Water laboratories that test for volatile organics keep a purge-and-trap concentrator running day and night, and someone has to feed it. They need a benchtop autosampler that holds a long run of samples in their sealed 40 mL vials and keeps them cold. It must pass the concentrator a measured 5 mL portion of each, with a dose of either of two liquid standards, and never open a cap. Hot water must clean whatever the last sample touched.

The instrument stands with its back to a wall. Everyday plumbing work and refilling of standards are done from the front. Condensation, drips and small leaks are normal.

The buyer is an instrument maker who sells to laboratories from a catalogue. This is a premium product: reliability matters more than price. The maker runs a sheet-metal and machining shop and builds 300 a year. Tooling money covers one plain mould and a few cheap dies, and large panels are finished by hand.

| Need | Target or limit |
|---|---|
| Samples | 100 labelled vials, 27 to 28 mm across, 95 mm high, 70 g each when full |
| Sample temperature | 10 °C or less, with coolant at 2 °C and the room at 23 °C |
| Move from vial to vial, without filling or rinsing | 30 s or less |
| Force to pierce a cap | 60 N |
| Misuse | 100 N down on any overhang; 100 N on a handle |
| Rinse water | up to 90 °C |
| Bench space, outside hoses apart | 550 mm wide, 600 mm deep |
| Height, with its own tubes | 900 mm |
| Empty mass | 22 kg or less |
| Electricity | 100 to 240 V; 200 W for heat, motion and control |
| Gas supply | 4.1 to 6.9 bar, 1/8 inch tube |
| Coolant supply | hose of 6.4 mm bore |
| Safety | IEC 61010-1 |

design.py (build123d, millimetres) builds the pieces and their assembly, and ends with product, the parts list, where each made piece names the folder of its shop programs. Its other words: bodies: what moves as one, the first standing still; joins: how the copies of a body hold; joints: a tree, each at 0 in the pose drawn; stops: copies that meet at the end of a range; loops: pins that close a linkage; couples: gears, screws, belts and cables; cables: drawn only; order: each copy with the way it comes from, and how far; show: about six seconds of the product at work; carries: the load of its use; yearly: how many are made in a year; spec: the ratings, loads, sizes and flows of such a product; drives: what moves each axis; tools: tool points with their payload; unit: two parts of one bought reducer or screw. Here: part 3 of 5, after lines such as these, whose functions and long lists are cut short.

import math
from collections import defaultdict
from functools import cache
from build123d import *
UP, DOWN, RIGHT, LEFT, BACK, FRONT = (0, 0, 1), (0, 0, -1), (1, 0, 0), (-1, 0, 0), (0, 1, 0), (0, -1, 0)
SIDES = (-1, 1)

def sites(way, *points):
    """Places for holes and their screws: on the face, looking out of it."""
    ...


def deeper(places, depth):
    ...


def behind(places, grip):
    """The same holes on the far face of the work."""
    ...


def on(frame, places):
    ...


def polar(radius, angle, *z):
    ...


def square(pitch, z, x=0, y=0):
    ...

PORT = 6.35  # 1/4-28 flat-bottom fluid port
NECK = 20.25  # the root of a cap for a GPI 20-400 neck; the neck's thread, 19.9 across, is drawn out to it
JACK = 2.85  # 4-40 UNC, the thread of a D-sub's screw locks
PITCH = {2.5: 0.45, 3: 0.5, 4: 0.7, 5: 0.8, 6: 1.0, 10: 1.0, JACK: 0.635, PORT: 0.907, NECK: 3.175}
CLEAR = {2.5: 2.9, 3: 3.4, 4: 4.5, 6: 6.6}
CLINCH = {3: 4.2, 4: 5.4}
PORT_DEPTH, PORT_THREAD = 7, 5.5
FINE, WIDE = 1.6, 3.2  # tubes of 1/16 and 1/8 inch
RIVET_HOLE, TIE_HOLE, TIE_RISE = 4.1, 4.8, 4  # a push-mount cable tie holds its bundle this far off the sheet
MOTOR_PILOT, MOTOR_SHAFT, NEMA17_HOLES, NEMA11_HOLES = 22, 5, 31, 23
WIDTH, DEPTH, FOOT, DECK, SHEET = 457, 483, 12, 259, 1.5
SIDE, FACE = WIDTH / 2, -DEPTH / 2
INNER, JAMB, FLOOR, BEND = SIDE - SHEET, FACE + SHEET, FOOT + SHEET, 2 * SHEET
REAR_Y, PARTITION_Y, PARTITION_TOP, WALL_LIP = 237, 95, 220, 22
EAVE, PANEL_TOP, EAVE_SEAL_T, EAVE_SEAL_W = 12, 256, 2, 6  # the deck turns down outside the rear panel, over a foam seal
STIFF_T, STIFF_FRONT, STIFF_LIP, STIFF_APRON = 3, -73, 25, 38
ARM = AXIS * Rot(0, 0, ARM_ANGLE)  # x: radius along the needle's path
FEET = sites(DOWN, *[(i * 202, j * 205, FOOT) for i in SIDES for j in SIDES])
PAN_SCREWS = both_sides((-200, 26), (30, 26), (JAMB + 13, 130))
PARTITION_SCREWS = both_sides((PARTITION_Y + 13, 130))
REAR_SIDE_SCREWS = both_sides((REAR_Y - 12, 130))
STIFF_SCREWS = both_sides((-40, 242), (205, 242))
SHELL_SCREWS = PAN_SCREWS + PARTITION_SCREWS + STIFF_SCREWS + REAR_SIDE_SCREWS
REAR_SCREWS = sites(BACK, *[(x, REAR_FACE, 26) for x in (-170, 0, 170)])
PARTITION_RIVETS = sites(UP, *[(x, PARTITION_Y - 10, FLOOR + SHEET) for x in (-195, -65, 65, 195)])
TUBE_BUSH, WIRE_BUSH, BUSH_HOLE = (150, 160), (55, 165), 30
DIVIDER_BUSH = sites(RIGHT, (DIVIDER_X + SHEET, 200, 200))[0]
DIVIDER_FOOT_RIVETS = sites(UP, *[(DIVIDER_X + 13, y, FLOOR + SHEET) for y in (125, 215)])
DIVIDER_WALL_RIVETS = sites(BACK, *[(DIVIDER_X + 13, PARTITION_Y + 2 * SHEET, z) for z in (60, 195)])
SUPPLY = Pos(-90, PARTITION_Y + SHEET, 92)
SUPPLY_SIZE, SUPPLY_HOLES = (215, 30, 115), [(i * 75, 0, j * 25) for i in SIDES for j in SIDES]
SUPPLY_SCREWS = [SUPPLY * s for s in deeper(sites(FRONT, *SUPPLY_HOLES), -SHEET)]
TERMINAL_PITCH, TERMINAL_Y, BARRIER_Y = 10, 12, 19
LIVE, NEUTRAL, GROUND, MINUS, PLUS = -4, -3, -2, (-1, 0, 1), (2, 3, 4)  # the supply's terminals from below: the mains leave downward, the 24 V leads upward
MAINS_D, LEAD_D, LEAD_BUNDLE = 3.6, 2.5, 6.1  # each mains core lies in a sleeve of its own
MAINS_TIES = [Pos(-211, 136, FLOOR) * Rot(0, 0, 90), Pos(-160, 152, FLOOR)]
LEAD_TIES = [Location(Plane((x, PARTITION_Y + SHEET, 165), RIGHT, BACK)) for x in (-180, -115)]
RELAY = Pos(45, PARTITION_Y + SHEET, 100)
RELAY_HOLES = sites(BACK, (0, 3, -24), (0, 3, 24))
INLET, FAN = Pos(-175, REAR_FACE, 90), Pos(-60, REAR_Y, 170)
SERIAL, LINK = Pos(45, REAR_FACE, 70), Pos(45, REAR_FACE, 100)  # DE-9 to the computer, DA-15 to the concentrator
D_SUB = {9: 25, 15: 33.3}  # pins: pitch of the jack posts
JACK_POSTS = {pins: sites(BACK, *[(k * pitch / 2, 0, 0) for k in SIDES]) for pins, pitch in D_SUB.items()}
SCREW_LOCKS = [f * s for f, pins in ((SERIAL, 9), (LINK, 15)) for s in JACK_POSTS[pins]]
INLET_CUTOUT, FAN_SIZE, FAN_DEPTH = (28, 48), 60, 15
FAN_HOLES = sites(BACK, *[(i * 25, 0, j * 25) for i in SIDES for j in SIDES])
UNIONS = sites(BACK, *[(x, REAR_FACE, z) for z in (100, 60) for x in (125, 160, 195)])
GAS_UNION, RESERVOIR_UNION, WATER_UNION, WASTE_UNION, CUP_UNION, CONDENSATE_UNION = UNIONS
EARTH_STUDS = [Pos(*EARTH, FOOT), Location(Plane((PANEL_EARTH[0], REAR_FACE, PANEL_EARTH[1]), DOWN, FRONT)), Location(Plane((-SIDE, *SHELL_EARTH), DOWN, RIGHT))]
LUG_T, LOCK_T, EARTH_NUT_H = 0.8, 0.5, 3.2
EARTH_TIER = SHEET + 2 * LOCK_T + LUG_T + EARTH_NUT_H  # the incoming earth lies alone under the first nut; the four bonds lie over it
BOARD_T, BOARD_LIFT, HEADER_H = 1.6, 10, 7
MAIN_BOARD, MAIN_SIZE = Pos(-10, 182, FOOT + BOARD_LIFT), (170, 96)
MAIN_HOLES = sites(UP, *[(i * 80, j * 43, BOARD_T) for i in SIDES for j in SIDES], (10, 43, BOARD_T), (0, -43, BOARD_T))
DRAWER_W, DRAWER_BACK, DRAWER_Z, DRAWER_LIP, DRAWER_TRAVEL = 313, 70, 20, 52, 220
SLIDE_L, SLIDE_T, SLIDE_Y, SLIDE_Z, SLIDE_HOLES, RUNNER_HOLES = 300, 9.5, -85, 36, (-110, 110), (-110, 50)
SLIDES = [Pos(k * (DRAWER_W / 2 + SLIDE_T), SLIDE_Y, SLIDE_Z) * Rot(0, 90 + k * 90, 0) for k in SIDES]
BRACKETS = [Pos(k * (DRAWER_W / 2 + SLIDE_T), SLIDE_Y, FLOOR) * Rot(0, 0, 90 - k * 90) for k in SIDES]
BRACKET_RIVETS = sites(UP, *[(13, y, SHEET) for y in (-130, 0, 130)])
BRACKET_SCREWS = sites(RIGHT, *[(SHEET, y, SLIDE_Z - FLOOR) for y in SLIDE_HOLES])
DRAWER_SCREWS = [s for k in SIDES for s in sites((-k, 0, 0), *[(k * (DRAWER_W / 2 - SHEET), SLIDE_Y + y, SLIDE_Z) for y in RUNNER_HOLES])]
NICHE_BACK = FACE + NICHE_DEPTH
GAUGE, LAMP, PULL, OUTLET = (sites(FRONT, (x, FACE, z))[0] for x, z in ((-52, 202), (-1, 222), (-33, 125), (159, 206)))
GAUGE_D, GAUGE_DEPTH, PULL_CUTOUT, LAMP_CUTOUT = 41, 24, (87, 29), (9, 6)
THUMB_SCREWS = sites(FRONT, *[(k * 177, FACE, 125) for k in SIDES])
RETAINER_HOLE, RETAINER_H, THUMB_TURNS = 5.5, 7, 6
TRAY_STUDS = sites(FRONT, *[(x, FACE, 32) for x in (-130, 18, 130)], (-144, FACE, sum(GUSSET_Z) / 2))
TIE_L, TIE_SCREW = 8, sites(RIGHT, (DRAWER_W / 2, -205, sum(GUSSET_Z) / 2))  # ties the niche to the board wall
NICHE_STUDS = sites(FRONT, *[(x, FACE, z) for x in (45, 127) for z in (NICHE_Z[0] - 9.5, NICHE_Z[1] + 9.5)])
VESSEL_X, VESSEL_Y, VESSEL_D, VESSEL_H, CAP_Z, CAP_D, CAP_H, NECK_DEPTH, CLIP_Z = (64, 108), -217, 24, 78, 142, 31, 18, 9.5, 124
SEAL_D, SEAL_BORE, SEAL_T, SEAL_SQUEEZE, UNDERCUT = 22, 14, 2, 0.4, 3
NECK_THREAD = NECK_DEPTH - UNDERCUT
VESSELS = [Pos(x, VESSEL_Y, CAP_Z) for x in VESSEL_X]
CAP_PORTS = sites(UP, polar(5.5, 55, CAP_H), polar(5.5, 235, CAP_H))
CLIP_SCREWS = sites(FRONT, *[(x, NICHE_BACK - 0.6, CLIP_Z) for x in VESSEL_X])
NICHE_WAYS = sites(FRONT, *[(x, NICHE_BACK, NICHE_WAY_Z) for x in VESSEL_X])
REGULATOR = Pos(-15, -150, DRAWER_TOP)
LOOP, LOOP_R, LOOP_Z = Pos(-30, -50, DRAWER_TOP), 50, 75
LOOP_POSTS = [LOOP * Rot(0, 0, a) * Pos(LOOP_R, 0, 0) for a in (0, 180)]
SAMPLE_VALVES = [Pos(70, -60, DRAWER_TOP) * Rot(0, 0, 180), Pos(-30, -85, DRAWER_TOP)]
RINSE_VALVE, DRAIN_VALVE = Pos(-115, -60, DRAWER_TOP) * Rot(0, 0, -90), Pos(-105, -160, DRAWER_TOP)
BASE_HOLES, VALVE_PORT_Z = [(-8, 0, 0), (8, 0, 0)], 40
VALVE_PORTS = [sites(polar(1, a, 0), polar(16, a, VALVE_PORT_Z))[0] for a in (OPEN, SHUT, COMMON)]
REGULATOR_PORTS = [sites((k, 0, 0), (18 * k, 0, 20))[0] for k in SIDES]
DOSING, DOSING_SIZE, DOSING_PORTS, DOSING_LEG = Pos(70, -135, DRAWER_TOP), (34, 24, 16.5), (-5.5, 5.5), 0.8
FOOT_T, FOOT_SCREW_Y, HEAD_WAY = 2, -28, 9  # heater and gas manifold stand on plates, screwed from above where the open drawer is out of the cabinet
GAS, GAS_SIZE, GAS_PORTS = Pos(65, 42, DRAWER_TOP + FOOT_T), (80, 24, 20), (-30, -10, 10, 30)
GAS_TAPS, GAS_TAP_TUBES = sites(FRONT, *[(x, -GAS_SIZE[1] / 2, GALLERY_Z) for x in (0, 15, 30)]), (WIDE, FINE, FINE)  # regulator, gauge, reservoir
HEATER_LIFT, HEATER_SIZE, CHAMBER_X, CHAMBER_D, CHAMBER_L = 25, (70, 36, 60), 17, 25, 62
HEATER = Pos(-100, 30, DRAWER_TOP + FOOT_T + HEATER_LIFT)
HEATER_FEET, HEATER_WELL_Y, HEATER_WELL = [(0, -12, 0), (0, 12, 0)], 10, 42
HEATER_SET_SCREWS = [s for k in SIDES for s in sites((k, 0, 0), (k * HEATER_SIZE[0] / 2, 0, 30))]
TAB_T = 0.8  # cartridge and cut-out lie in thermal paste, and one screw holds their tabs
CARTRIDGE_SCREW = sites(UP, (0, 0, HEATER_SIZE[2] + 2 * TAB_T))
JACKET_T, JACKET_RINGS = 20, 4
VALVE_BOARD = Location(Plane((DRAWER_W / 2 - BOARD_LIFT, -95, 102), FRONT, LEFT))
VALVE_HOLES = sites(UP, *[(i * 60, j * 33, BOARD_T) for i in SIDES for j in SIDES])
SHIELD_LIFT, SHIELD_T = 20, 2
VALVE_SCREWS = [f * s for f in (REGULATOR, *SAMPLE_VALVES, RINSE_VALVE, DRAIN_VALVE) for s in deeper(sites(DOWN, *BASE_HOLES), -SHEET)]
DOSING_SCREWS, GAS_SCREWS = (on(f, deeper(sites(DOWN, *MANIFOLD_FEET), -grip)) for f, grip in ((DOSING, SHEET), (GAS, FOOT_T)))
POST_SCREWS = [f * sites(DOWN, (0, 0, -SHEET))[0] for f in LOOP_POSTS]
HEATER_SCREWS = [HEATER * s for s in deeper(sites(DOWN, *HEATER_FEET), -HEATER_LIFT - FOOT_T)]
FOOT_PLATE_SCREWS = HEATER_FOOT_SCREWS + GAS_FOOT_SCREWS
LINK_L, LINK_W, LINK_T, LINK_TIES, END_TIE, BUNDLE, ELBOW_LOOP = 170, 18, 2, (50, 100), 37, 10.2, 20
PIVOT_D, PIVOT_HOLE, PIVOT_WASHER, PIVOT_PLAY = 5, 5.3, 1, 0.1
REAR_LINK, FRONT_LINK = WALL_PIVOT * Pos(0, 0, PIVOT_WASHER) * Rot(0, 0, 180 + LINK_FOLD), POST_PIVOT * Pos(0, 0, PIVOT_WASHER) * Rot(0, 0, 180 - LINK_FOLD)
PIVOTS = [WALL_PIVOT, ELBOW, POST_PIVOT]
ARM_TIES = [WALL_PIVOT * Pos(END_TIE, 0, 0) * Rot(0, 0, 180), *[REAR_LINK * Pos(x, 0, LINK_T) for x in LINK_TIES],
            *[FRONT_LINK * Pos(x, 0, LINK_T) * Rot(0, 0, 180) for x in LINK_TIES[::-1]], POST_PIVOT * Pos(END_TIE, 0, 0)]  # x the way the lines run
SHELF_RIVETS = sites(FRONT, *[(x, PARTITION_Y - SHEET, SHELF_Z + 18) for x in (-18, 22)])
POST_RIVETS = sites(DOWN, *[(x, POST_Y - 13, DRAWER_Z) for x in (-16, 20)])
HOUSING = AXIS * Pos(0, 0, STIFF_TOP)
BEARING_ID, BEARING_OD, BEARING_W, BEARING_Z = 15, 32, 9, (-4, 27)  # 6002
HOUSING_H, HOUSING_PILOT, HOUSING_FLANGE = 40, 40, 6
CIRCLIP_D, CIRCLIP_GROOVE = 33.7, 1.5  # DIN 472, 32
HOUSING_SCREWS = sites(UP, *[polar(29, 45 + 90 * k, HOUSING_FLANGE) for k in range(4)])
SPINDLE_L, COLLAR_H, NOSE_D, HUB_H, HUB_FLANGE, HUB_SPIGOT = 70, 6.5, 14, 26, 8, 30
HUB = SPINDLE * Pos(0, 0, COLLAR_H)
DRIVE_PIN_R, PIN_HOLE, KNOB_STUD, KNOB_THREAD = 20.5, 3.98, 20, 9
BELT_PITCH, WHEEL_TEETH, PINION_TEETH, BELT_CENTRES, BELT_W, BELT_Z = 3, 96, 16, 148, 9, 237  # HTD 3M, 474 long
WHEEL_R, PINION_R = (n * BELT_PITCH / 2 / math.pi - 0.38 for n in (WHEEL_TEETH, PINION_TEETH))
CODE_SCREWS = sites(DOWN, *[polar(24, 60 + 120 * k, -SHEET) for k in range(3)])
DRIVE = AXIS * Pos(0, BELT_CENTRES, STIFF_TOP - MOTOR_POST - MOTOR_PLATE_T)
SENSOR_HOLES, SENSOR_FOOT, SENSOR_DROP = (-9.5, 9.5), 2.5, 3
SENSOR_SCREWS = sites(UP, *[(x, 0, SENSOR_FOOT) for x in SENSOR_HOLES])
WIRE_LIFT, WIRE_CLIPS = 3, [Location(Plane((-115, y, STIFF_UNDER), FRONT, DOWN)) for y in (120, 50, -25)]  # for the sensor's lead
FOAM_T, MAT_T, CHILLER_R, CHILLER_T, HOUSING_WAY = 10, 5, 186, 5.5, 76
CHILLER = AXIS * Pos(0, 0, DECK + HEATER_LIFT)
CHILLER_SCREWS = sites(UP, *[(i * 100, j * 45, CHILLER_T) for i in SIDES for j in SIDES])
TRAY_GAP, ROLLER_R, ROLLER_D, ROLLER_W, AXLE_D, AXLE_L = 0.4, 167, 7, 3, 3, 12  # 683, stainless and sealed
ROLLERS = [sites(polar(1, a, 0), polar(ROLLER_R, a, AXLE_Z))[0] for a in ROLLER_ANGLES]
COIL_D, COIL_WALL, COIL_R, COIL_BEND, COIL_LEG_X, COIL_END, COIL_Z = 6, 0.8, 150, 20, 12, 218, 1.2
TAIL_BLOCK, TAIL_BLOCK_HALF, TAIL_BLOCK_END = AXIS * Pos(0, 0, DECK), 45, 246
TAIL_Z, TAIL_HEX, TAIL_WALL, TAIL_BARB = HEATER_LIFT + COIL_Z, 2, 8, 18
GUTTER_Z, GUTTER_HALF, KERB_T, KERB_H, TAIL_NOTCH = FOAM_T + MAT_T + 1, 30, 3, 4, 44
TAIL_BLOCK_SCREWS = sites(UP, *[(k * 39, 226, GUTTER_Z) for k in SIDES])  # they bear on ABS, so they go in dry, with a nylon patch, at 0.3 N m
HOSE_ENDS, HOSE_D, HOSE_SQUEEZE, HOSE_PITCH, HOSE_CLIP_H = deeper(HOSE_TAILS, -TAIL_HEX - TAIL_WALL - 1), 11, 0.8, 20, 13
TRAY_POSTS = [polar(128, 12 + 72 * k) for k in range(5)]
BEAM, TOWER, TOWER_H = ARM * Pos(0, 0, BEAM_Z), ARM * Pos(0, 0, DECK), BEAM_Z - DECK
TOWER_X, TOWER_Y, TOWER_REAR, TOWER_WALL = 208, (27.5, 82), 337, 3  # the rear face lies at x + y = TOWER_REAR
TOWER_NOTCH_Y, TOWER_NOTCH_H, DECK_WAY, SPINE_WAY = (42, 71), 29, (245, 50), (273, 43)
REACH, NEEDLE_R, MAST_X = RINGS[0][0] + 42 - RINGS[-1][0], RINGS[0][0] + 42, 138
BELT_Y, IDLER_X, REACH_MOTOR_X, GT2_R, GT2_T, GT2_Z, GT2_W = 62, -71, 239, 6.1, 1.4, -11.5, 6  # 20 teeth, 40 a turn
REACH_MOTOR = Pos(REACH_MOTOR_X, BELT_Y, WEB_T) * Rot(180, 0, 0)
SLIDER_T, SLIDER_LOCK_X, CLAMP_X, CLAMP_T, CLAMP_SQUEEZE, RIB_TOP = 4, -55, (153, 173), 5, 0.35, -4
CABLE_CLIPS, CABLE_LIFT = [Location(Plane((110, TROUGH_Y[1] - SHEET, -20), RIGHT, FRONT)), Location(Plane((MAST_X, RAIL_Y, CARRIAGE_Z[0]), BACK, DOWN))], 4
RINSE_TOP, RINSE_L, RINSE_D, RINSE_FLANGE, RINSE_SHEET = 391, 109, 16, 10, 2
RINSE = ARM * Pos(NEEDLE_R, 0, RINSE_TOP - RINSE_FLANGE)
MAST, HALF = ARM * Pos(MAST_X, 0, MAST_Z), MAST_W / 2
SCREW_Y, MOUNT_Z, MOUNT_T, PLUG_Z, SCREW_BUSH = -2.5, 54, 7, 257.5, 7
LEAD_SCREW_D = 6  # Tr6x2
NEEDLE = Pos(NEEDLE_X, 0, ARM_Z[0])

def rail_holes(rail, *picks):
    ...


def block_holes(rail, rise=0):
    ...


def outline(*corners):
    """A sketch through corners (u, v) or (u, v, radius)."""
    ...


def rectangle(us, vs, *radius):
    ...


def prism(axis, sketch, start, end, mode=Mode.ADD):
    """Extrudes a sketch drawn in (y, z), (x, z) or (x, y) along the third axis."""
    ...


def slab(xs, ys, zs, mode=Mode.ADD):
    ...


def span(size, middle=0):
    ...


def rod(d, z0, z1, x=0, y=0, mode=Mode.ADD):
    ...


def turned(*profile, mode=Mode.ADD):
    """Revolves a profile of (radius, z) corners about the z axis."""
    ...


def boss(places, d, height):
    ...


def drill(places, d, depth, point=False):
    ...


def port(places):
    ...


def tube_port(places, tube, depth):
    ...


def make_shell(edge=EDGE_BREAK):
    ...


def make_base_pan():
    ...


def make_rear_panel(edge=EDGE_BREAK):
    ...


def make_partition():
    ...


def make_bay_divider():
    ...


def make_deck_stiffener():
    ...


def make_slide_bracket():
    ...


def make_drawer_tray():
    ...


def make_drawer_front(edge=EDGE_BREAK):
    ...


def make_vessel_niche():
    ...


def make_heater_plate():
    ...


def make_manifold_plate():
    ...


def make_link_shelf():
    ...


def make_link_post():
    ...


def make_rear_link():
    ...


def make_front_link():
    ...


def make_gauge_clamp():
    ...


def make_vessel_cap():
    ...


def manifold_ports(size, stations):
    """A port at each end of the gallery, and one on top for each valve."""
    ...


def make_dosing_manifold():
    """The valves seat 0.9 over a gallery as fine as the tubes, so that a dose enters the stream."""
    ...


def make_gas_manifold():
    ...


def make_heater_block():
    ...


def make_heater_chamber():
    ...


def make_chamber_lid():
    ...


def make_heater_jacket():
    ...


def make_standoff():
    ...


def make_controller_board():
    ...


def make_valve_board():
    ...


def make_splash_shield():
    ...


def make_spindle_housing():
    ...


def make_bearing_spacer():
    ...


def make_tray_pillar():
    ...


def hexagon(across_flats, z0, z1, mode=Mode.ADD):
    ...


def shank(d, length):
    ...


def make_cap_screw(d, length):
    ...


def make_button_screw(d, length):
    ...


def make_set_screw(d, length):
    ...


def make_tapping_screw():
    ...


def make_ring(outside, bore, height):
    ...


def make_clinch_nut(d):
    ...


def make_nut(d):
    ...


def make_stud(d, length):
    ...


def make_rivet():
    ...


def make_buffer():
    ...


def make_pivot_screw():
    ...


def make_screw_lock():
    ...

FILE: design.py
@cache
def make_cable_tie(bundle, panel):
    """Drawn tight round a bundle that runs along x; its barb catches behind the panel."""
    r = TIE_HOLE / 2
    with BuildPart() as tie:
        turned((0, -panel - 2.5), (r - 0.8, -panel - 2.5), (r + 0.4, -panel), (r, -panel), (r, 0), (4.5, 0), (4.5, 1), (2.2, 2), (2.2, TIE_RISE - 0.3), (0, TIE_RISE - 0.3))
        with BuildSketch(Plane.YZ):
            with Locations((0, TIE_RISE + bundle / 2)):
                Circle(bundle / 2 + 1)
                Circle(bundle / 2, mode=Mode.SUBTRACT)
        extrude(amount=1.8, both=True)
    return tie.part


def make_wire_clip():
    with BuildPart() as clip:
        slab(span(12), span(12), (0, 1))
        slab(span(5), span(4.5), (1, WIRE_LIFT + 2.2))
        drill(sites(RIGHT, (2.5, 0, WIRE_LIFT)), 2, 5)
    return clip.part


def make_eave_seal():
    with BuildPart() as seal:
        slab(span(2 * (INNER - BEND)), (-EAVE_SEAL_T, 0), (0, EAVE_SEAL_W))
    return seal.part


def make_board_spacer():
    with BuildPart() as spacer:
        hexagon(5.5, 0, SHIELD_LIFT)
        turned(*shank(3, 6), (1.5, 0), (0, 0))
        drill(sites(UP, (0, 0, SHIELD_LIFT)), 3, 7)
    return spacer.part


def make_cable_clip():
    with BuildPart() as clip:
        slab(span(12), span(13), (0, CABLE_LIFT + 2.5))
        slab(span(12), span(9), span(3, CABLE_LIFT), Mode.SUBTRACT)
    return clip.part


def make_foot():
    with BuildPart() as foot:
        turned((2.2, 0), (13, 0), (11, FOOT), (5, FOOT), (5, 5), (2.2, 5))
    return foot.part


def make_circlip():
    with BuildPart() as clip:
        rod(CIRCLIP_D, 0, 1.2)
        rod(28, 0, 1.2, x=0.6, mode=Mode.SUBTRACT)
        slab((10, 20), span(7), (0, 1.2), Mode.SUBTRACT)
    return clip.part


def make_thumb_screw():
    """Its waist runs in the retainer's lip, which the thread can't pass."""
    with BuildPart() as screw:
        turned(*shank(4, 6), (2, 1), (1.5, 1), (1.5, RETAINER_H), (5.5, RETAINER_H), (5.5, 11.2), (4.7, 12), (0, 12))
        slab(span(11), span(1), (10.8, 12), Mode.SUBTRACT)
        with Locations((0, 0, 9.5)), PolarLocations(5.65, 20):
            Cylinder(0.45, 5, mode=Mode.SUBTRACT)  # knurl
    return screw.part


def make_screw_retainer():
    r, lip = RETAINER_HOLE / 2, 1 + THUMB_TURNS * PITCH[4]
    with BuildPart() as retainer:
        turned((2.1, -1.4), (r, -1.4), (r, 0), (4.5, 0), (4.5, RETAINER_H), (1.6, RETAINER_H), (1.6, lip), (2.1, lip))
    return retainer.part


def make_star_knob():
    with BuildPart() as knob:
        turned(*shank(6, KNOB_STUD), (3, 0), (8, 0), (7, 13), (0, 13))
        with BuildSketch(Plane.XY.offset(6)) as star:
            SlotOverall(32, 7, rotation=45)
            SlotOverall(32, 7, rotation=-45)
            fillet(star.vertices().sort_by_distance((0, 0, 0))[:4], 6)
        extrude(amount=8)
    return knob.part


@cache
def make_plug(hole, head, panel, bore=0):
    """A dome plug, or with a bore a grommet; its lip catches behind the panel."""
    r = hole / 2
    with BuildPart() as plug:
        turned((bore / 2, -panel - 2), (r - 0.2, -panel - 2), (r + 0.6, -panel), (r, -panel), (r, 0), (head / 2, 0), (head / 2, 0.6), ((2 * head + bore) / 6, 1.6), (bore / 2, 2))
    return plug.part


# ---- Motion parts
STEPPERS = {"carousel": (42.3, 48, 14, NEMA17_HOLES, 3, 4.5), "reach": (42, 40, 14, NEMA17_HOLES, 3, 4.5), "needle": (28.2, 45, 9, NEMA11_HOLES, 2.5, 3.5)}  # frame, length, encoder, holes, thread, its depth


def make_stepper(axis):
    frame, length, encoder, holes, thread, depth = STEPPERS[axis]
    with BuildPart() as motor:
        with BuildSketch() as body:
            Rectangle(frame, frame)
            chamfer(body.vertices(), (frame - holes) / 2.8)
        extrude(amount=-length)
        rod(MOTOR_PILOT, 0, 2)
        rod(0.8 * frame, -length - encoder, -length)
        drill(sites(UP, *square(holes, 0)), thread, depth)
        rod(0.6 * frame + 0.3, 6.9 - length, -6.9, mode=Mode.SUBTRACT)
        rod(MOTOR_SHAFT + 0.06, -length, 2, mode=Mode.SUBTRACT)
    return motor.part


def make_rotor(axis):
    frame, length, *_ = STEPPERS[axis]
    journal = PLUG_Z - MOUNT_Z
    with BuildPart() as rotor:
        rod(0.6 * frame, 7 - length, -7)
        rod(MOTOR_SHAFT, 0.5 - length, 24)
        if axis == "needle":
            rod(LEAD_SCREW_D, 3, journal - 1)
            rod(4.95, journal - 1, journal + 5.5)
        else:
            slab((2, 3), span(6), (9, 24), Mode.SUBTRACT)
    return rotor.part


def toothed(radius, teeth, groove):
    with BuildSketch() as rim:
        Circle(radius)
        with PolarLocations(radius - 0.2, teeth):
            Circle(groove / 2, mode=Mode.SUBTRACT)
    return rim.sketch


def make_pinion(radius, teeth, groove, width):
    with BuildPart() as pulley:
        rod(2 * radius + 4, 0, 1)
        prism("z", toothed(radius, teeth, groove), 1, 1 + width)
        rod(2 * radius + 4, 1 + width, 2 + width)
        rod(15, 2 + width, 8 + width)
        rod(MOTOR_SHAFT, 0, 8 + width, mode=Mode.SUBTRACT)
        drill(sites(RIGHT, (7.5, 0, 5 + width)), 3, 7.5)
    return pulley.part


def make_spindle_pulley():
    with BuildPart() as pulley:
        prism("z", toothed(WHEEL_R, WHEEL_TEETH, 1.9), 0, 12)
        rod(20, 12, 18)
        rod(30, -12, 0)
        rod(BEARING_ID, -12, 18, mode=Mode.SUBTRACT)
        drill(sites(RIGHT, (15, 0, -7)), 4, 15)
        drill(deeper(CODE_SCREWS, SHEET), 3, 8)
    return pulley.part


def make_idler():
    with BuildPart() as idler:
        turned((2.53, 0.2), (9, 0.2), (9, 1), (GT2_R, 1), (GT2_R, 8), (9, 8), (9, 8.8), (2.53, 8.8), (2.53, 6.55), (3.6, 6.55), (3.6, 2.45), (2.53, 2.45))
    return idler.part


def make_idler_race():
    with BuildPart() as race:
        turned((1.55, 0), (2.5, 0), (2.5, 2.5), (3.5, 2.5), (3.5, 6.5), (2.5, 6.5), (2.5, 9), (1.55, 9))
    return race.part


def make_belt(first, second, centres, thickness, width):
    """Round a wheel at the origin and another further along x."""
    def band(more):
        lean = math.degrees(math.acos((first - second) / centres))
        with BuildSketch() as shape:
            Circle(first + more)
            with Locations((centres, 0)):
                Circle(second + more)
            near, far = polar(first + more, lean), polar(second + more, lean)
            Polygon((near[0], -near[1]), (centres + far[0], -far[1]), (centres + far[0], far[1]), near, align=None)
        return shape.sketch

    with BuildPart() as belt:
        prism("z", band(thickness), 0, width)
        prism("z", band(0), 0, width, Mode.SUBTRACT)
    return belt.part


def rail_section(rail, play=0):
    half, top, groove = rail["width"] / 2 + play, rail["height"] + play, rail["height"] - 2.2
    side = [(half, 0), (half, groove - 0.8 + play), (half - 0.8, groove - 0.4 + play), (half - 0.8, groove + 0.4 - play), (half, groove + 0.8 - play), (half, top)]
    return outline(*side, *[(-u, v) for u, v in side[::-1]])


def make_rail(rail):
    with BuildPart() as bar:
        prism("x", rail_section(rail), *span(rail["length"]))
        drill(rail_holes(rail), 3.5, rail["grip"])
        drill(deeper(rail_holes(rail), rail["grip"] - rail["height"]), 6, rail["height"] - rail["grip"])
    return bar.part


def make_rail_block(rail):
    length, width, top = rail["block"]
    with BuildPart() as block:
        slab(span(length - 12), span(width), (rail["gap"], top))
        slab(span(length), span(width - 1), (rail["gap"], top - 0.5))
        prism("x", rail_section(rail, 0.03), *span(length), Mode.SUBTRACT)
        drill(block_holes(rail), 3, rail["thread"])
    return block.part


def make_lead_nut():
    with BuildPart() as nut:
        prism("z", rectangle(span(22), span(10.2), 3), 0, 3.5)
        rod(10.2, -9.5, 0)
        rod(LEAD_SCREW_D + 0.1, -9.5, 3.5, mode=Mode.SUBTRACT)
        drill(sites(UP, (-8, 0, 3.5), (8, 0, 3.5)), CLEAR[3], 3.5)
    return nut.part


def make_sensor():
    with BuildPart() as sensor:
        prism("z", rectangle(span(25.4), span(6.4), 2), 0, SENSOR_FOOT)
        slab(span(13), span(6.4), (0, 11))
        slab(span(5), span(6.4), (3, 11), Mode.SUBTRACT)
        drill(SENSOR_SCREWS, 3.2, SENSOR_FOOT)
    return sensor.part


def make_slide_channel():
    stop = -SLIDE_L / 2
    with BuildPart() as channel:
        prism("y", outline((0, -13.5), (8, -13.5), (8, -8.6), (7, -8.6), (7, -10.1), (2.9, -10.1), (2.9, 10.1), (7, 10.1), (7, 8.6), (8, 8.6), (8, 13.5), (0, 13.5)), *span(SLIDE_L))
        slab((2.9, 4.3), (stop + 2, stop + 10), span(5))
        drill(sites(LEFT, *[(0, y, 0) for y in SLIDE_HOLES]), 4, 2.9)
    return channel.part


def make_slide_runner():
    with BuildPart() as runner:
        prism("y", outline((3, -10), (6.9, -10), (6.9, -8.5), (SLIDE_T, -8.5), (SLIDE_T, 8.5), (6.9, 8.5), (6.9, 10), (3, 10)), *span(SLIDE_L))
        slab((3, 4.5), (-SLIDE_L / 2, 10 - SLIDE_L / 2 + DRAWER_TRAVEL), span(6), Mode.SUBTRACT)
        drill(sites(RIGHT, *[(SLIDE_T, y, 0) for y in RUNNER_HOLES]), 4, 6.5)
    return runner.part


# ---- Electrical parts
def make_supply():
    length, depth, height = SUPPLY_SIZE
    with BuildPart() as supply:
        slab(span(length), (0, depth), span(height))
        slab((-length / 2, 16 - length / 2), (TERMINAL_Y, depth), span(height), Mode.SUBTRACT)
        boss(sites(BACK, *[(8 - length / 2, TERMINAL_Y, TERMINAL_PITCH * k) for k in range(LIVE, PLUS[-1] + 1)]), 7, 3)
        for k in range(LIVE, PLUS[-1] + 2):
            slab((-length / 2, 16 - length / 2), (TERMINAL_Y, BARRIER_Y), span(1.5, TERMINAL_PITCH * (k - 0.5)))
        for k in SIDES:
            slab((-length / 2, 16 - length / 2), (BARRIER_Y - 1.5, BARRIER_Y), span(2.5, k * TERMINAL_PITCH * (PLUS[-1] + 0.5)))  # the cover's catch
        drill(sites(FRONT, *SUPPLY_HOLES), 4, 6)
    return supply.part


def make_terminal_cover():
    end, edge = TERMINAL_PITCH * (PLUS[-1] + 0.5) + 1.25, -SUPPLY_SIZE[0] / 2
    hook = [(0, end), (-1.5, end), (-1.5, end - 0.45), (-4, end + 0.3), (-4, end + 1), (1.2, end + 1)]
    with BuildPart() as cover:
        prism("x", outline(*[(BARRIER_Y + y, z) for y, z in hook], *[(BARRIER_Y + y, -z) for y, z in hook[::-1]]), edge, edge + 15.8)
    return cover.part


def make_relay():
    with BuildPart() as relay:
        slab(span(45), (0, 3), span(58))
        slab(span(45), (0, 23), span(38))
        boss(sites(BACK, *[(i * 14, 23, j * 12) for i in SIDES for j in SIDES]), 7, 3)
        drill(RELAY_HOLES, CLEAR[4], 3)
    return relay.part


def snap_body(size, depth, grip):
    """The body of a panel part behind z = 0, with a barb on each side that catches behind the panel."""
    half = size[0] / 2 - 0.1
    slab(span(size[0] - 0.2), span(size[1] - 0.2), (-depth, 0))
    prism("y", outline((-half - 0.5, -grip), (half + 0.5, -grip), (half, -grip - 4), (-half, -grip - 4)), *span(size[1] / 3))


def make_mains_inlet():
    with BuildPart() as inlet:
        snap_body(INLET_CUTOUT, 30, SHEET)
        prism("z", rectangle(span(31), span(51), 2), 0, 2)
        prism("z", outline((-12.2, -21), (12.2, -21), (12.2, -9), (7.5, -4.5), (-7.5, -4.5), (-12.2, -9)), -15, 2, Mode.SUBTRACT)  # IEC 60320 C14
        for x, y in ((-7, -15), (0, -11), (7, -15)):
            slab(span(2, x), span(4, y), (-15, -2))
        slab(span(20), (-2, 6), (2, 3))  # fuse drawer
        prism("y", outline((-8, 2), (8, 2), (8, 5), (-8, 3)), 10, 21)  # rocker
    return inlet.part


def make_d_sub(pins):
    half, row = D_SUB[pins] / 2, pins // 2
    with BuildPart() as socket:
        slab(span(2 * half + 6), (-SHEET - 4, -SHEET), span(12.5))
        prism("y", outline((5.2 - half, -4, 2), (half - 5.2, -4, 2), (half - 4, 4, 2), (4 - half, 4, 2)), -12, 4.5)
        drill(sites(BACK, *[(2.77 * (k - row / 2), 4.5, 1.4) for k in range(row + 1)], *[(2.77 * (k + 0.5 - row / 2), 4.5, -1.4) for k in range(row)]), 1.1, 4)
        drill(deeper(JACK_POSTS[pins], SHEET), JACK, 4)
    return socket.part


def make_fan():
    with BuildPart() as fan:
        prism("y", rectangle(span(FAN_SIZE), span(FAN_SIZE), 4), -FAN_DEPTH, 0)
        drill(sites(BACK, (0, 0, 0)), FAN_SIZE - 3, FAN_DEPTH)
        boss(sites(FRONT, (0, -1, 0)), 26, FAN_DEPTH - 2)
        slab(span(FAN_SIZE - 1), (-4, -1), span(3))
        slab(span(3), (-4, -1), span(FAN_SIZE - 1))
        drill(FAN_HOLES, 4, FAN_DEPTH)
    return fan.part

def make_ring_lug():
    with BuildPart() as lug:
        rod(9, 0, LUG_T)
        slab((0, 8), span(4), (0, LUG_T))
        slab((8, 16), span(4), (0, 4))
        rod(4.3, 0, LUG_T, mode=Mode.SUBTRACT)
    return lug.part


def make_lamp():
    with BuildPart() as lamp:
        snap_body(LAMP_CUTOUT, 16, SHEET)
        slab(span(11), span(8), (0, 1))
        slab(span(7), span(4), (1, 2))
    return lamp.part


def make_pull():
    with BuildPart() as pull:
        snap_body(PULL_CUTOUT, 22, SHEET)
        prism("z", rectangle(span(94), span(36), 1.5), 0, 2)
        prism("z", rectangle(span(83), span(25), 1.5), -20, 2, Mode.SUBTRACT)
        slab(span(83), (7.5, 12.5), (0, 2))
    return pull.part


def probe_tab(way):
    """From a probe's head to the screw between the wells."""
    with BuildSketch() as tab:
        with Locations((0, way * HEATER_WELL_Y / 2)):
            SlotCenterToCenter(HEATER_WELL_Y, 7, rotation=90)
        with Locations((0, way * HEATER_WELL_Y)):
            Circle(CLEAR[3] / 2, mode=Mode.SUBTRACT)
    return tab.sketch


def make_cartridge():
    with BuildPart() as cartridge:
        rod(6.44, -HEATER_WELL, 3)
        extrude(probe_tab(1), amount=TAB_T)
    return cartridge.part


def make_cut_out():
    with BuildPart() as probe:
        rod(6.44, -HEATER_WELL, 2 * TAB_T)
        extrude(Pos(0, 0, TAB_T) * probe_tab(-1), amount=TAB_T)
        rod(9, 2 * TAB_T, 14)
    return probe.part


# ---- Fluid parts
NUT_TOP, BARB_L, GAUGE_STEM, ADAPTER_L, OUTLET_L = 11, 22, GAUGE_DEPTH + 18, 10, 12


@cache
def make_ferrule_nut(tube):
    bore = tube / 2 + 0.05
    with BuildPart() as nut:
        turned((bore, -PORT_DEPTH), (2.6, -PORT_DEPTH), (2.6, -4), (PORT / 2, -4), (PORT / 2, 3), (1.7, 3), (1.7, -5), (bore, -5))
        hexagon(8, 3, NUT_TOP)
        rod(3.4, 3, NUT_TOP, mode=Mode.SUBTRACT)
    return nut.part


@cache
def make_union(tube):
    with BuildPart() as union:
        rod(10, -14, 0)
        hexagon(14, 0, 3)
        rod(8, 3, 7.5)
        rod(tube + 0.1, -14, 7.5, mode=Mode.SUBTRACT)
    return union.part


def make_outlet_union():
    with BuildPart() as union:
        turned((FINE / 2, -OUTLET_L), (2.5, -OUTLET_L), (2.5, 0), (3.5, 0), (3.5, 1.4), (2.9, 2), (FINE / 2, 2))
    return union.part


def make_bulkhead_barb():
    with BuildPart() as barb:
        turned((0, -BARB_L), (3.1, -BARB_L), (3.8, -16), (3.2, -16), (3.2, -10), (5, -10), (5, 0), (3.2, 0), (3.2, 9), (3.8, 9), (3.1, 15), (0, 15))
        hexagon(14, 0, 3)
        rod(4.8, -BARB_L, 15, mode=Mode.SUBTRACT)
    return barb.part


def make_drain_barb():
    top = FOAM_T + MAT_T
    with BuildPart() as barb:
        turned((2.5, -16), (3.5, -16), (3.9, -8), (3.9, 0), (5.95, 0), (5.95, top), (4.5, top), (2.5, top - 4))
    return barb.part


def make_hose_tail():
    neck = TAIL_HEX + TAIL_WALL + 1
    tip = neck + TAIL_BARB
    with BuildPart() as tail:
        hexagon(10, -11, -2)
        hexagon(12, -2, TAIL_HEX)
        turned((0, TAIL_HEX), (5, TAIL_HEX), (5, neck), (3.2, neck), (3.2, tip - 7), (3.8, tip - 7), (3, tip), (0, tip))
        rod(COIL_D, -11, 0, mode=Mode.SUBTRACT)
        rod(COIL_D - 2 * COIL_WALL, 0, tip, mode=Mode.SUBTRACT)
    return tail.part


def make_hose_clip():
    """Squeezes both hoses against the tower, and so takes a tug from the bath."""
    with BuildPart() as clip:
        prism("z", rectangle(span(14), span(HOSE_PITCH + HOSE_D + 6), 2), 0, HOSE_CLIP_H)
        for k in SIDES:
            (near, far), top = span(HOSE_D - HOSE_SQUEEZE, k * HOSE_PITCH / 2), HOSE_D - HOSE_SQUEEZE
            prism("x", outline((near, 0), (far, 0), (far, top, 5), (near, top, 5)), *span(14), Mode.SUBTRACT)
        rod(CLEAR[4], 0, HOSE_CLIP_H, mode=Mode.SUBTRACT)
    return clip.part


def make_port_plug():
    with BuildPart() as plug:
        turned((0, -4), (PORT / 2, -4), (PORT / 2, 0), (0, 0))
        hexagon(10, 0, 4)
    return plug.part


def make_relief_valve():
    with BuildPart() as valve:
        add(make_port_plug())
        rod(11, 4, 22)
        drill(sites(BACK, (0, 5.5, 18)), 2.5, 11)  # vent
    return valve.part


def make_gauge_adapter():
    with BuildPart() as adapter:
        hexagon(14, -7, ADAPTER_L)
        rod(10, -7, 0, mode=Mode.SUBTRACT)
        tube_port(sites(UP, (0, 0, ADAPTER_L)), FINE, ADAPTER_L)
    return adapter.part


def side_ports(places):
    boss(deeper(places, 4), 10, 4)
    port(places)


@cache
def make_valve(ports):
    with BuildPart() as valve:
        rod(25, 0, 32)
        rod(30, 32, 48)
        side_ports(VALVE_PORTS[:ports])
        drill(sites(DOWN, *BASE_HOLES), 3, 6)
    return valve.part


@cache
def make_cartridge_valve(d, height):
    with BuildPart() as valve:
        turned((0.8, -PORT_DEPTH), (2.6, -PORT_DEPTH), (2.6, -4), (PORT / 2, -4), (PORT / 2, 0.5), (d / 2, 0.5), (d / 2, height - 8), (3.5, height - 8), (3.5, height), (0.8, height))
    return valve.part


def make_regulator():
    with BuildPart() as body:
        turned((0, 0), (17, 0), (17, 40), (11, 50), (11, 60), (0, 60))
        side_ports(REGULATOR_PORTS)
        drill(sites(DOWN, *BASE_HOLES), 3, 6)
    return body.part


def make_regulator_knob():
    with BuildPart() as knob:
        prism("z", toothed(21, 12, 5), 0, 22)
    return knob.part


def make_gauge_case():
    r = GAUGE_D / 2
    with BuildPart() as case:
        turned((1.6, -GAUGE_STEM), (5, -GAUGE_STEM), (5, -GAUGE_DEPTH), (r, -GAUGE_DEPTH), (r, 0), (23, 0), (23, 2), (21, 4.5), (19, 4.5), (19, 0), (0, 0), (0, -GAUGE_DEPTH), (1.6, -GAUGE_DEPTH))
    return case.part


def make_gauge_dial():
    with BuildPart() as dial:
        rod(38, 0, 1)
        rod(1.5, 0, 1, mode=Mode.SUBTRACT)
        with PolarLocations(16, 21, -45, 270, endpoint=True), Locations((0, 0, 1)):
            Box(3.5, 0.6, 0.6, mode=Mode.SUBTRACT)
    return dial.part


def make_gauge_pointer():
    with BuildPart() as pointer:
        prism("z", outline((-6, -1), (15, -0.3), (15, 0.3), (-6, 1)), 1.6, 2.1)
        rod(4, 1.2, 2.4)
        rod(1.5, 0, 1.2)
    return pointer.part


def make_gauge_lens():
    with BuildPart() as lens:
        rod(38, 3, 4)
    return lens.part


def make_vessel():
    r, low, rim = VESSEL_D / 2, -VESSEL_H, NECK_DEPTH - SEAL_T + SEAL_SQUEEZE
    with BuildPart() as vessel:
        turned((0, low), (r, low, r - 0.1), (r, -10), (NECK / 2, -6), (NECK / 2, NECK_THREAD), (8.8, NECK_THREAD), (8.8, rim), (7, rim), (7, -6), (r - 1.5, -11), (r - 1.5, low + 1.5, r - 1.6), (0, low + 1.5))
    return vessel.part


def make_vessel_clip():
    r, back = VESSEL_D / 2 - 0.4, NICHE_BACK - VESSEL_Y
    with BuildPart() as clip:
        with BuildSketch():
            Circle(r + 0.6)
            add(rectangle(span(13.2), (0, back)))
            Circle(r, mode=Mode.SUBTRACT)
            add(rectangle(span(12), (0, back - 0.6)), mode=Mode.SUBTRACT)
            add(rectangle(span(21), (-2 * r, 0)), mode=Mode.SUBTRACT)
        extrude(amount=6, both=True)
        drill(sites(BACK, (0, back, 0)), CLEAR[3], 0.6)
    return clip.part


def make_loop():
    with BuildPart() as loop:
        turned((LOOP_R - 3.2, 0, 1.5), (LOOP_R + 3.2, 0, 1.5), (LOOP_R + 3.2, 12.8, 1.5), (LOOP_R - 3.2, 12.8, 1.5))
    return loop.part


def make_loop_post():
    jaw = [(3.3, LOOP_Z), (3.3, LOOP_Z + 12.8), (2.7, LOOP_Z + 12.9), (3.6, LOOP_Z + 16), (4.6, LOOP_Z + 16), (4.6, LOOP_Z - 3)]
    with BuildPart() as post:
        rod(9, 0, LOOP_Z - 3)
        prism("y", outline(*jaw, *[(-u, v) for u, v in jaw[::-1]]), *span(5))
        drill(sites(DOWN, (0, 0, 0)), 4, 10)
    return post.part


# ---- Places of the small parts
def facing(place, way):
    """Upright on a wall: y up, z out of it."""
    return Location(Plane(place.position, RIGHT if way == FRONT else LEFT, way))


RIVETS = [b * r for b in BRACKETS for r in BRACKET_RIVETS] + PARTITION_RIVETS + DIVIDER_FOOT_RIVETS + DIVIDER_WALL_RIVETS
BONDS = EARTH_STUDS[0] * Pos(0, 0, EARTH_TIER)
EARTH_WASHERS = deeper(EARTH_STUDS, -SHEET) + deeper(EARTH_STUDS, -SHEET - LOCK_T - LUG_T) + deeper([BONDS], -4 * LUG_T)
EARTH_LUGS = deeper(EARTH_STUDS, -SHEET - LOCK_T) + [BONDS * Pos(0, 0, k * LUG_T) * Rot(0, 0, 90 + 90 * k) for k in range(4)]
EARTH_NUTS = deeper(EARTH_WASHERS[3:], -LOCK_T)
SLIDE_SCREWS = [b * s for b in BRACKETS for s in BRACKET_SCREWS]
RELAY_SCREWS = on(RELAY, RELAY_HOLES)
BUSHES = sites(BACK, *[(x, PARTITION_Y + SHEET, z) for x, z in (TUBE_BUSH, WIRE_BUSH)])
STUDS = TRAY_STUDS + NICHE_STUDS
CHAMBERS = [HEATER * Pos(k * CHAMBER_X, 0, 0) for k in SIDES]
HEATER_PORTS = [c * s for c in CHAMBERS for s in sites(DOWN, (0, 0, 0)) + sites(UP, (0, 0, CHAMBER_L + 7))]
DOSING_ENDS, DOSING_TOPS = (on(DOSING, p) for p in manifold_ports(DOSING_SIZE, DOSING_PORTS))
GAS_ENDS, GAS_TOPS = (on(GAS, p) for p in manifold_ports(GAS_SIZE, GAS_PORTS))
GAS_IN, GAUGE_TAP, RESERVOIR_TAP = on(GAS, GAS_TAPS)
VALVE_FITTINGS = on(SAMPLE_VALVES[0], VALVE_PORTS) + on(SAMPLE_VALVES[1], VALVE_PORTS[:2]) + on(RINSE_VALVE, VALVE_PORTS) + on(DRAIN_VALVE, VALVE_PORTS[:1])
LOOP_FITTINGS = [DOSING_ENDS[0], SAMPLE_VALVES[1] * VALVE_PORTS[2]]
WASTE_PORT, GAUGE_ADAPTER = DRAIN_VALVE * VALVE_PORTS[1], behind([GAUGE], GAUGE_STEM)[0]
SHIELD_SCREWS = on(VALVE_BOARD, deeper(VALVE_HOLES, -SHIELD_LIFT - SHIELD_T))
VESSEL_PORTS = [v * p for v in VESSELS for p in CAP_PORTS]
RINSE_PORT = RINSE * sites(DOWN, (0, 0, RINSE_FLANGE - RINSE_L))[0]
STIFFENER_NUTS = behind(STIFF_SCREWS, SHEET + STIFF_T) + behind(on(HOUSING, HOUSING_SCREWS), HOUSING_FLANGE + STIFF_T) + behind(on(CHILLER, CHILLER_SCREWS), CHILLER_T + HEATER_LIFT + SHEET + STIFF_T)
STIFFENER_NUTS += behind(on(TAIL_BLOCK, TAIL_BLOCK_SCREWS), GUTTER_Z + SHEET + STIFF_T)
PIVOT_NUTS = [behind([p], t)[0] for p, t in zip(PIVOTS, (SHEET, LINK_T, SHEET))]
ROLLER_RINGS, SLEEVE = on(CHILLER, deeper(ROLLERS, ROLLER_W / 2)), HUB * Pos(0, 0, HUB_H)
PAN_NUTS = behind(PAN_SCREWS + REAR_SCREWS + THUMB_SCREWS, 2 * SHEET) + behind(FEET, SHEET)
PARTITION_NUTS = behind(PARTITION_SCREWS, 2 * SHEET) + behind(RELAY_SCREWS, 3 + SHEET)
PINION, REACH_PINION = DRIVE * Pos(0, 0, 5.5), BEAM * REACH_MOTOR * Pos(0, 0, 10)
IDLER = BEAM * Pos(IDLER_X, BELT_Y, -SLIDER_T) * Rot(180, 0, 0)
SLIDER_LOCK = BEAM * sites(DOWN, (SLIDER_LOCK_X, BELT_Y, -SLIDER_T))[0]
BUFFERS = on(BEAM, sites(LEFT, (-70, 37, -17.5)) + sites(RIGHT, (TOWER_X, 35, -20)))
NEEDLE_TOP = MAST * NEEDLE
FLOOR_SCREWS = sites(DOWN, *[(*p, 0) for p in TRAY_POSTS])

if __name__ == "__main__":
    nut3, nut4, standoff3 = make_clinch_nut(3), make_clinch_nut(4), make_ring(CLINCH[3], 3, BOARD_LIFT)
    bracket, channel, runner, standoff, sensor, ferrule = make_slide_bracket(), make_slide_channel(), make_slide_runner(), make_standoff(), make_sensor(), make_ferrule_nut(FINE)
    foot, rivet, union, buffer, tapping, thumb = make_foot(), make_rivet(), make_union(WIDE), make_buffer(), make_tapping_screw(), make_thumb_screw()
    cap, vessel, clip, seal, post = make_vessel_cap(), make_vessel(), make_vessel_clip(), make_ring(SEAL_D, SEAL_BORE, SEAL_T), make_loop_post()
    chamber, lid, jacket = make_heater_chamber(), make_chamber_lid(), make_heater_jacket()
    lug, retainer, spacer, tail, pillar, cable_clip = make_ring_lug(), make_screw_retainer(), make_board_spacer(), make_hose_tail(), make_tray_pillar(), make_cable_clip()
    screw_lock, pivot_screw, wire_clip = make_screw_lock(), make_pivot_screw(), make_wire_clip()
    assembly = Compound(children=[
        Location() * make_base_pan(),  # Base pan-1
        *[p * nut4 for p in PAN_NUTS],  # Pan nut
        *[p * foot for p in FEET],  # Foot
        *[p * make_button_screw(4, 10) for p in deeper(FEET, -5)],  # Foot screw
        *[p * bracket for p in BRACKETS],  # Slide bracket
        *[p * channel for p in SLIDES],  # Slide channel
        *[p * runner for p in SLIDES],  # Slide runner
        *[p * make_button_screw(4, 4) for p in SLIDE_SCREWS],  # Slide screw
        *[p * rivet for p in RIVETS],  # Rivet
        Location() * make_partition(),  # Partition-1
        *[p * nut4 for p in PARTITION_NUTS],  # Partition nut
        *[p * make_plug(BUSH_HOLE, 34, SHEET, 26) for p in BUSHES],  # Partition grommet
        Location() * make_bay_divider(),  # Bay divider-1
        DIVIDER_BUSH * make_plug(BUSH_HOLE, 34, SHEET, 26),  # Divider grommet-1
        SUPPLY * make_supply(),  # Power supply-1
        *[p * make_button_screw(4, 6) for p in SUPPLY_SCREWS],  # Supply screw
        SUPPLY * make_terminal_cover(),  # Terminal cover-1
        *[p * make_cable_tie(2 * MAINS_D, SHEET) for p in MAINS_TIES],  # Mains tie
        *[p * make_cable_tie(LEAD_BUNDLE, SHEET) for p in LEAD_TIES],  # Lead tie
        RELAY * make_relay(),  # Heater relay-1
        *[p * make_button_screw(4, 8) for p in RELAY_SCREWS],  # Relay screw
        *[p * make_stud(4, 16) for p in EARTH_STUDS],  # Earth stud
        *[p * make_ring(8, 4.3, LOCK_T) for p in EARTH_WASHERS],  # Earth lock washer
        *[p * lug for p in EARTH_LUGS],  # Earth lug
        *[p * make_nut(4) for p in EARTH_NUTS],  # Earth nut
        *[p * standoff3 for p in deeper(on(MAIN_BOARD, MAIN_HOLES), BOARD_T + BOARD_LIFT)],  # Controller standoff
        MAIN_BOARD * make_controller_board(),  # Controller board-1
        *[p * make_button_screw(3, 6) for p in on(MAIN_BOARD, MAIN_HOLES)],  # Controller screw
        Location() * make_rear_panel(),  # Rear panel-1
        *[p * nut4 for p in behind(REAR_SIDE_SCREWS, 2 * SHEET)],  # Rear panel nut
        *[p * make_button_screw(4, 6) for p in REAR_SCREWS],  # Rear screw
        facing(INLET, BACK) * make_mains_inlet(),  # Mains inlet-1
        SERIAL * make_d_sub(9),  # Serial socket-1
        LINK * make_d_sub(15),  # Concentrator socket-1
        *[p * screw_lock for p in SCREW_LOCKS],  # Screw lock
        FAN * make_fan(),  # Fan-1
        *[p * make_button_screw(4, 10) for p in deeper(on(FAN, FAN_HOLES), -SHEET)],  # Fan screw
        *[p * union for p in (GAS_UNION, WASTE_UNION, CUP_UNION)],  # Bulkhead union
        WATER_UNION * make_union(FINE),  # Water union-1
        RESERVOIR_UNION * make_union(FINE),  # Reservoir union-1
        CONDENSATE_UNION * make_bulkhead_barb(),  # Bulkhead barb-1
        *[p * make_nut(10) for p in behind(UNIONS, SHEET)],  # Union nut

        Location() * make_link_shelf(),  # Link shelf-1
        *[p * rivet for p in SHELF_RIVETS],  # Shelf rivet
        Location() * make_link_post(),  # Link post-1
        *[p * rivet for p in POST_RIVETS],  # Post rivet
        REAR_LINK * make_rear_link(),  # Rear link-1
        FRONT_LINK * make_front_link(),  # Front link-1
        *[p * nut3 for p in PIVOT_NUTS],  # Pivot nut
        *[p * make_ring(10, 5.3, PIVOT_WASHER) for p in PIVOTS],  # Pivot washer
        *[p * pivot_screw for p in PIVOTS],  # Pivot screw
        *[p * make_cable_tie(BUNDLE, SHEET) for p in (ARM_TIES[0], ARM_TIES[-1])],  # Anchor tie
        *[p * make_cable_tie(BUNDLE, LINK_T) for p in ARM_TIES[1:-1]],  # Link tie

        Location() * make_drawer_tray(),  # Drawer tray-1
        *[p * nut4 for p in behind(FOOT_PLATE_SCREWS, FOOT_T + SHEET)],  # Drawer nut
        Location() * make_heater_plate(),  # Heater plate-1
        Location() * make_manifold_plate(),  # Manifold plate-1
        *[p * make_button_screw(4, 6) for p in FOOT_PLATE_SCREWS],  # Plate screw
        *[p * make_button_screw(4, 6) for p in DRAWER_SCREWS],  # Drawer screw
        Location() * make_drawer_front(),  # Drawer front-1
        *[p * make_stud(3, 8) for p in behind(STUDS, 0)],  # Front stud
        *[p * make_nut(3) for p in behind(STUDS, 2 * SHEET)],  # Front nut
        *[p * retainer for p in THUMB_SCREWS],  # Thumb screw retainer
        *[p * thumb for p in THUMB_SCREWS],  # Thumb screw
        facing(PULL, FRONT) * make_pull(),  # Drawer pull-1
        facing(LAMP, FRONT) * make_lamp(),  # Power lamp-1
        OUTLET * make_outlet_union(),  # Outlet union-1
        behind([OUTLET], SHEET)[0] * make_nut(5),  # Outlet nut-1
        facing(GAUGE, FRONT) * make_gauge_case(),  # Gauge case-1
        facing(GAUGE, FRONT) * make_gauge_dial(),  # Gauge dial-1
        facing(GAUGE, FRONT) * Rot(0, 0, 225) * make_gauge_pointer(),  # Gauge pointer-1
        facing(GAUGE, FRONT) * make_gauge_lens(),  # Gauge lens-1
        facing(GAUGE, FRONT) * make_gauge_clamp(),  # Gauge clamp-1
        behind([GAUGE], GAUGE_DEPTH + 1 + SHEET)[0] * make_nut(10),  # Gauge nut-1
        GAUGE_ADAPTER * make_gauge_adapter(),  # Gauge adapter-1
        GAUGE_ADAPTER * Pos(0, 0, ADAPTER_L) * ferrule,  # Gauge fitting-1
        Location() * make_vessel_niche(),  # Vessel niche-1
        deeper(TIE_SCREW, SHEET + TIE_L)[0] * make_ring(CLINCH[3], 3, TIE_L),  # Niche standoff-1
        TIE_SCREW[0] * make_button_screw(3, 6),  # Niche screw-1
        *[p * make_plug(8, 11, SHEET, 5.5) for p in NICHE_WAYS],  # Niche grommet
        *[p * nut3 for p in behind(CLIP_SCREWS, 0.6 + SHEET)],  # Niche nut
        *[Pos(x, VESSEL_Y, CLIP_Z) * clip for x in VESSEL_X],  # Vessel clip
        *[p * make_button_screw(3, 6) for p in CLIP_SCREWS],  # Clip screw
        *[p * vessel for p in VESSELS],  # Standard vessel
        *[p * Pos(0, 0, NECK_DEPTH - SEAL_T) * seal for p in VESSELS],  # Vessel seal
        *[p * cap for p in VESSELS],  # Vessel cap
        *[p * ferrule for p in VESSEL_PORTS],  # Vessel fitting
        REGULATOR * make_regulator(),  # Regulator-1
        REGULATOR * Pos(0, 0, 60) * make_regulator_knob(),  # Regulator knob-1
        *[p * make_ferrule_nut(WIDE) for p in on(REGULATOR, REGULATOR_PORTS)],  # Regulator fitting
        *[p * make_valve(3) for p in SAMPLE_VALVES],  # Sample valve
        RINSE_VALVE * make_valve(3),  # Rinse valve-1
        DRAIN_VALVE * make_valve(2),  # Drain valve-1
        *[p * ferrule for p in VALVE_FITTINGS],  # Valve fitting
        WASTE_PORT * make_ferrule_nut(WIDE),  # Waste fitting-1
        *[p * make_button_screw(3, 6) for p in VALVE_SCREWS],  # Valve screw
        DOSING * make_dosing_manifold(),  # Dosing manifold-1
        *[p * make_cartridge_valve(10, 40) for p in DOSING_TOPS],  # Dosing valve
        GAS * make_gas_manifold(),  # Gas manifold-1
        *[p * make_cartridge_valve(19, 48) for p in GAS_TOPS],  # Gas valve
        *[p * ferrule for p in (DOSING_ENDS[1], GAUGE_TAP, RESERVOIR_TAP)],  # Manifold fitting
        *[p * make_ferrule_nut(WIDE) for p in LOOP_FITTINGS],  # Loop fitting
        GAS_IN * make_ferrule_nut(WIDE),  # Gas fitting-1
        GAS_ENDS[0] * make_relief_valve(),  # Relief valve-1
        GAS_ENDS[1] * make_port_plug(),  # Gallery plug-1
        *[p * make_button_screw(3, 8) for p in DOSING_SCREWS + GAS_SCREWS],  # Manifold screw
        *[p * post for p in LOOP_POSTS],  # Loop clip
        *[p * make_button_screw(4, 10) for p in POST_SCREWS],  # Loop screw
        LOOP * Pos(0, 0, LOOP_Z) * make_loop(),  # Sample loop-1
        *[HEATER * Pos(x, y, -HEATER_LIFT) * standoff for x, y, _ in HEATER_FEET],  # Heater standoff
        HEATER * make_heater_block(),  # Heater block-1
        *[p * make_button_screw(4, 35) for p in HEATER_SCREWS],  # Heater screw
        *[p * chamber for p in CHAMBERS],  # Heater chamber
        *[p * Pos(0, 0, CHAMBER_L) * lid for p in CHAMBERS],  # Chamber lid
        *[p * make_set_screw(4, 5) for p in deeper(on(HEATER, HEATER_SET_SCREWS), 0.53)],  # Chamber set screw
        *[p * ferrule for p in HEATER_PORTS],  # Heater fitting
        HEATER * Pos(0, -HEATER_WELL_Y, HEATER_SIZE[2]) * make_cartridge(),  # Heater cartridge-1
        HEATER * Pos(0, HEATER_WELL_Y, HEATER_SIZE[2]) * make_cut_out(),  # Heater cut-out-1
        HEATER * CARTRIDGE_SCREW[0] * make_cap_screw(3, 8),  # Cartridge screw-1
        *[HEATER * Pos(0, 0, k * JACKET_T) * jacket for k in range(JACKET_RINGS)],  # Heater jacket
        *[p * standoff3 for p in deeper(on(VALVE_BOARD, VALVE_HOLES), BOARD_T + BOARD_LIFT)],  # Valve board standoff
        VALVE_BOARD * make_valve_board(),  # Valve board-1
        *[p * spacer for p in on(VALVE_BOARD, VALVE_HOLES)],  # Shield spacer
        VALVE_BOARD * Pos(0, 0, BOARD_T + SHIELD_LIFT) * make_splash_shield(),  # Splash shield-1
        *[p * make_button_screw(3, 6) for p in SHIELD_SCREWS],  # Valve board screw

        Location() * make_shell(),  # Shell-1
        *[p * make_button_screw(4, 8) for p in SHELL_SCREWS],  # Shell screw
        Pos(0, -FACE - SHEET, DECK - EAVE + 1) * make_eave_seal(),  # Eave seal-1
        *[p * wire_clip for p in WIRE_CLIPS],  # Wire clip
        Location() * make_deck_stiffener(),  # Deck stiffener-1
        ARM * Pos(NEEDLE_R, 0, DECK) * make_plug(8, 11, SHEET + STIFF_T, 5.5),  # Deck grommet-1
        TOWER * Pos(*DECK_WAY) * make_plug(BUSH_HOLE, 34, SHEET + STIFF_T, 26),  # Tower grommet-1
        *[p * nut4 for p in STIFFENER_NUTS],  # Stiffener nut
        HOUSING * make_spindle_housing(),  # Spindle housing-1
        *[p * make_cap_screw(4, 12) for p in on(HOUSING, HOUSING_SCREWS)],  # Housing screw
        *[HOUSING * Pos(0, 0, z) * make_ring(BEARING_OD, 20.5, BEARING_W) for z in BEARING_Z],  # Bearing outer ring
        *[HOUSING * Pos(0, 0, z) * make_ring(20.4, BEARING_ID, BEARING_W) for z in BEARING_Z],  # Bearing inner ring
        HOUSING * Pos(0, 0, BEARING_Z[0] + BEARING_W) * make_bearing_spacer(),  # Bearing spacer-1
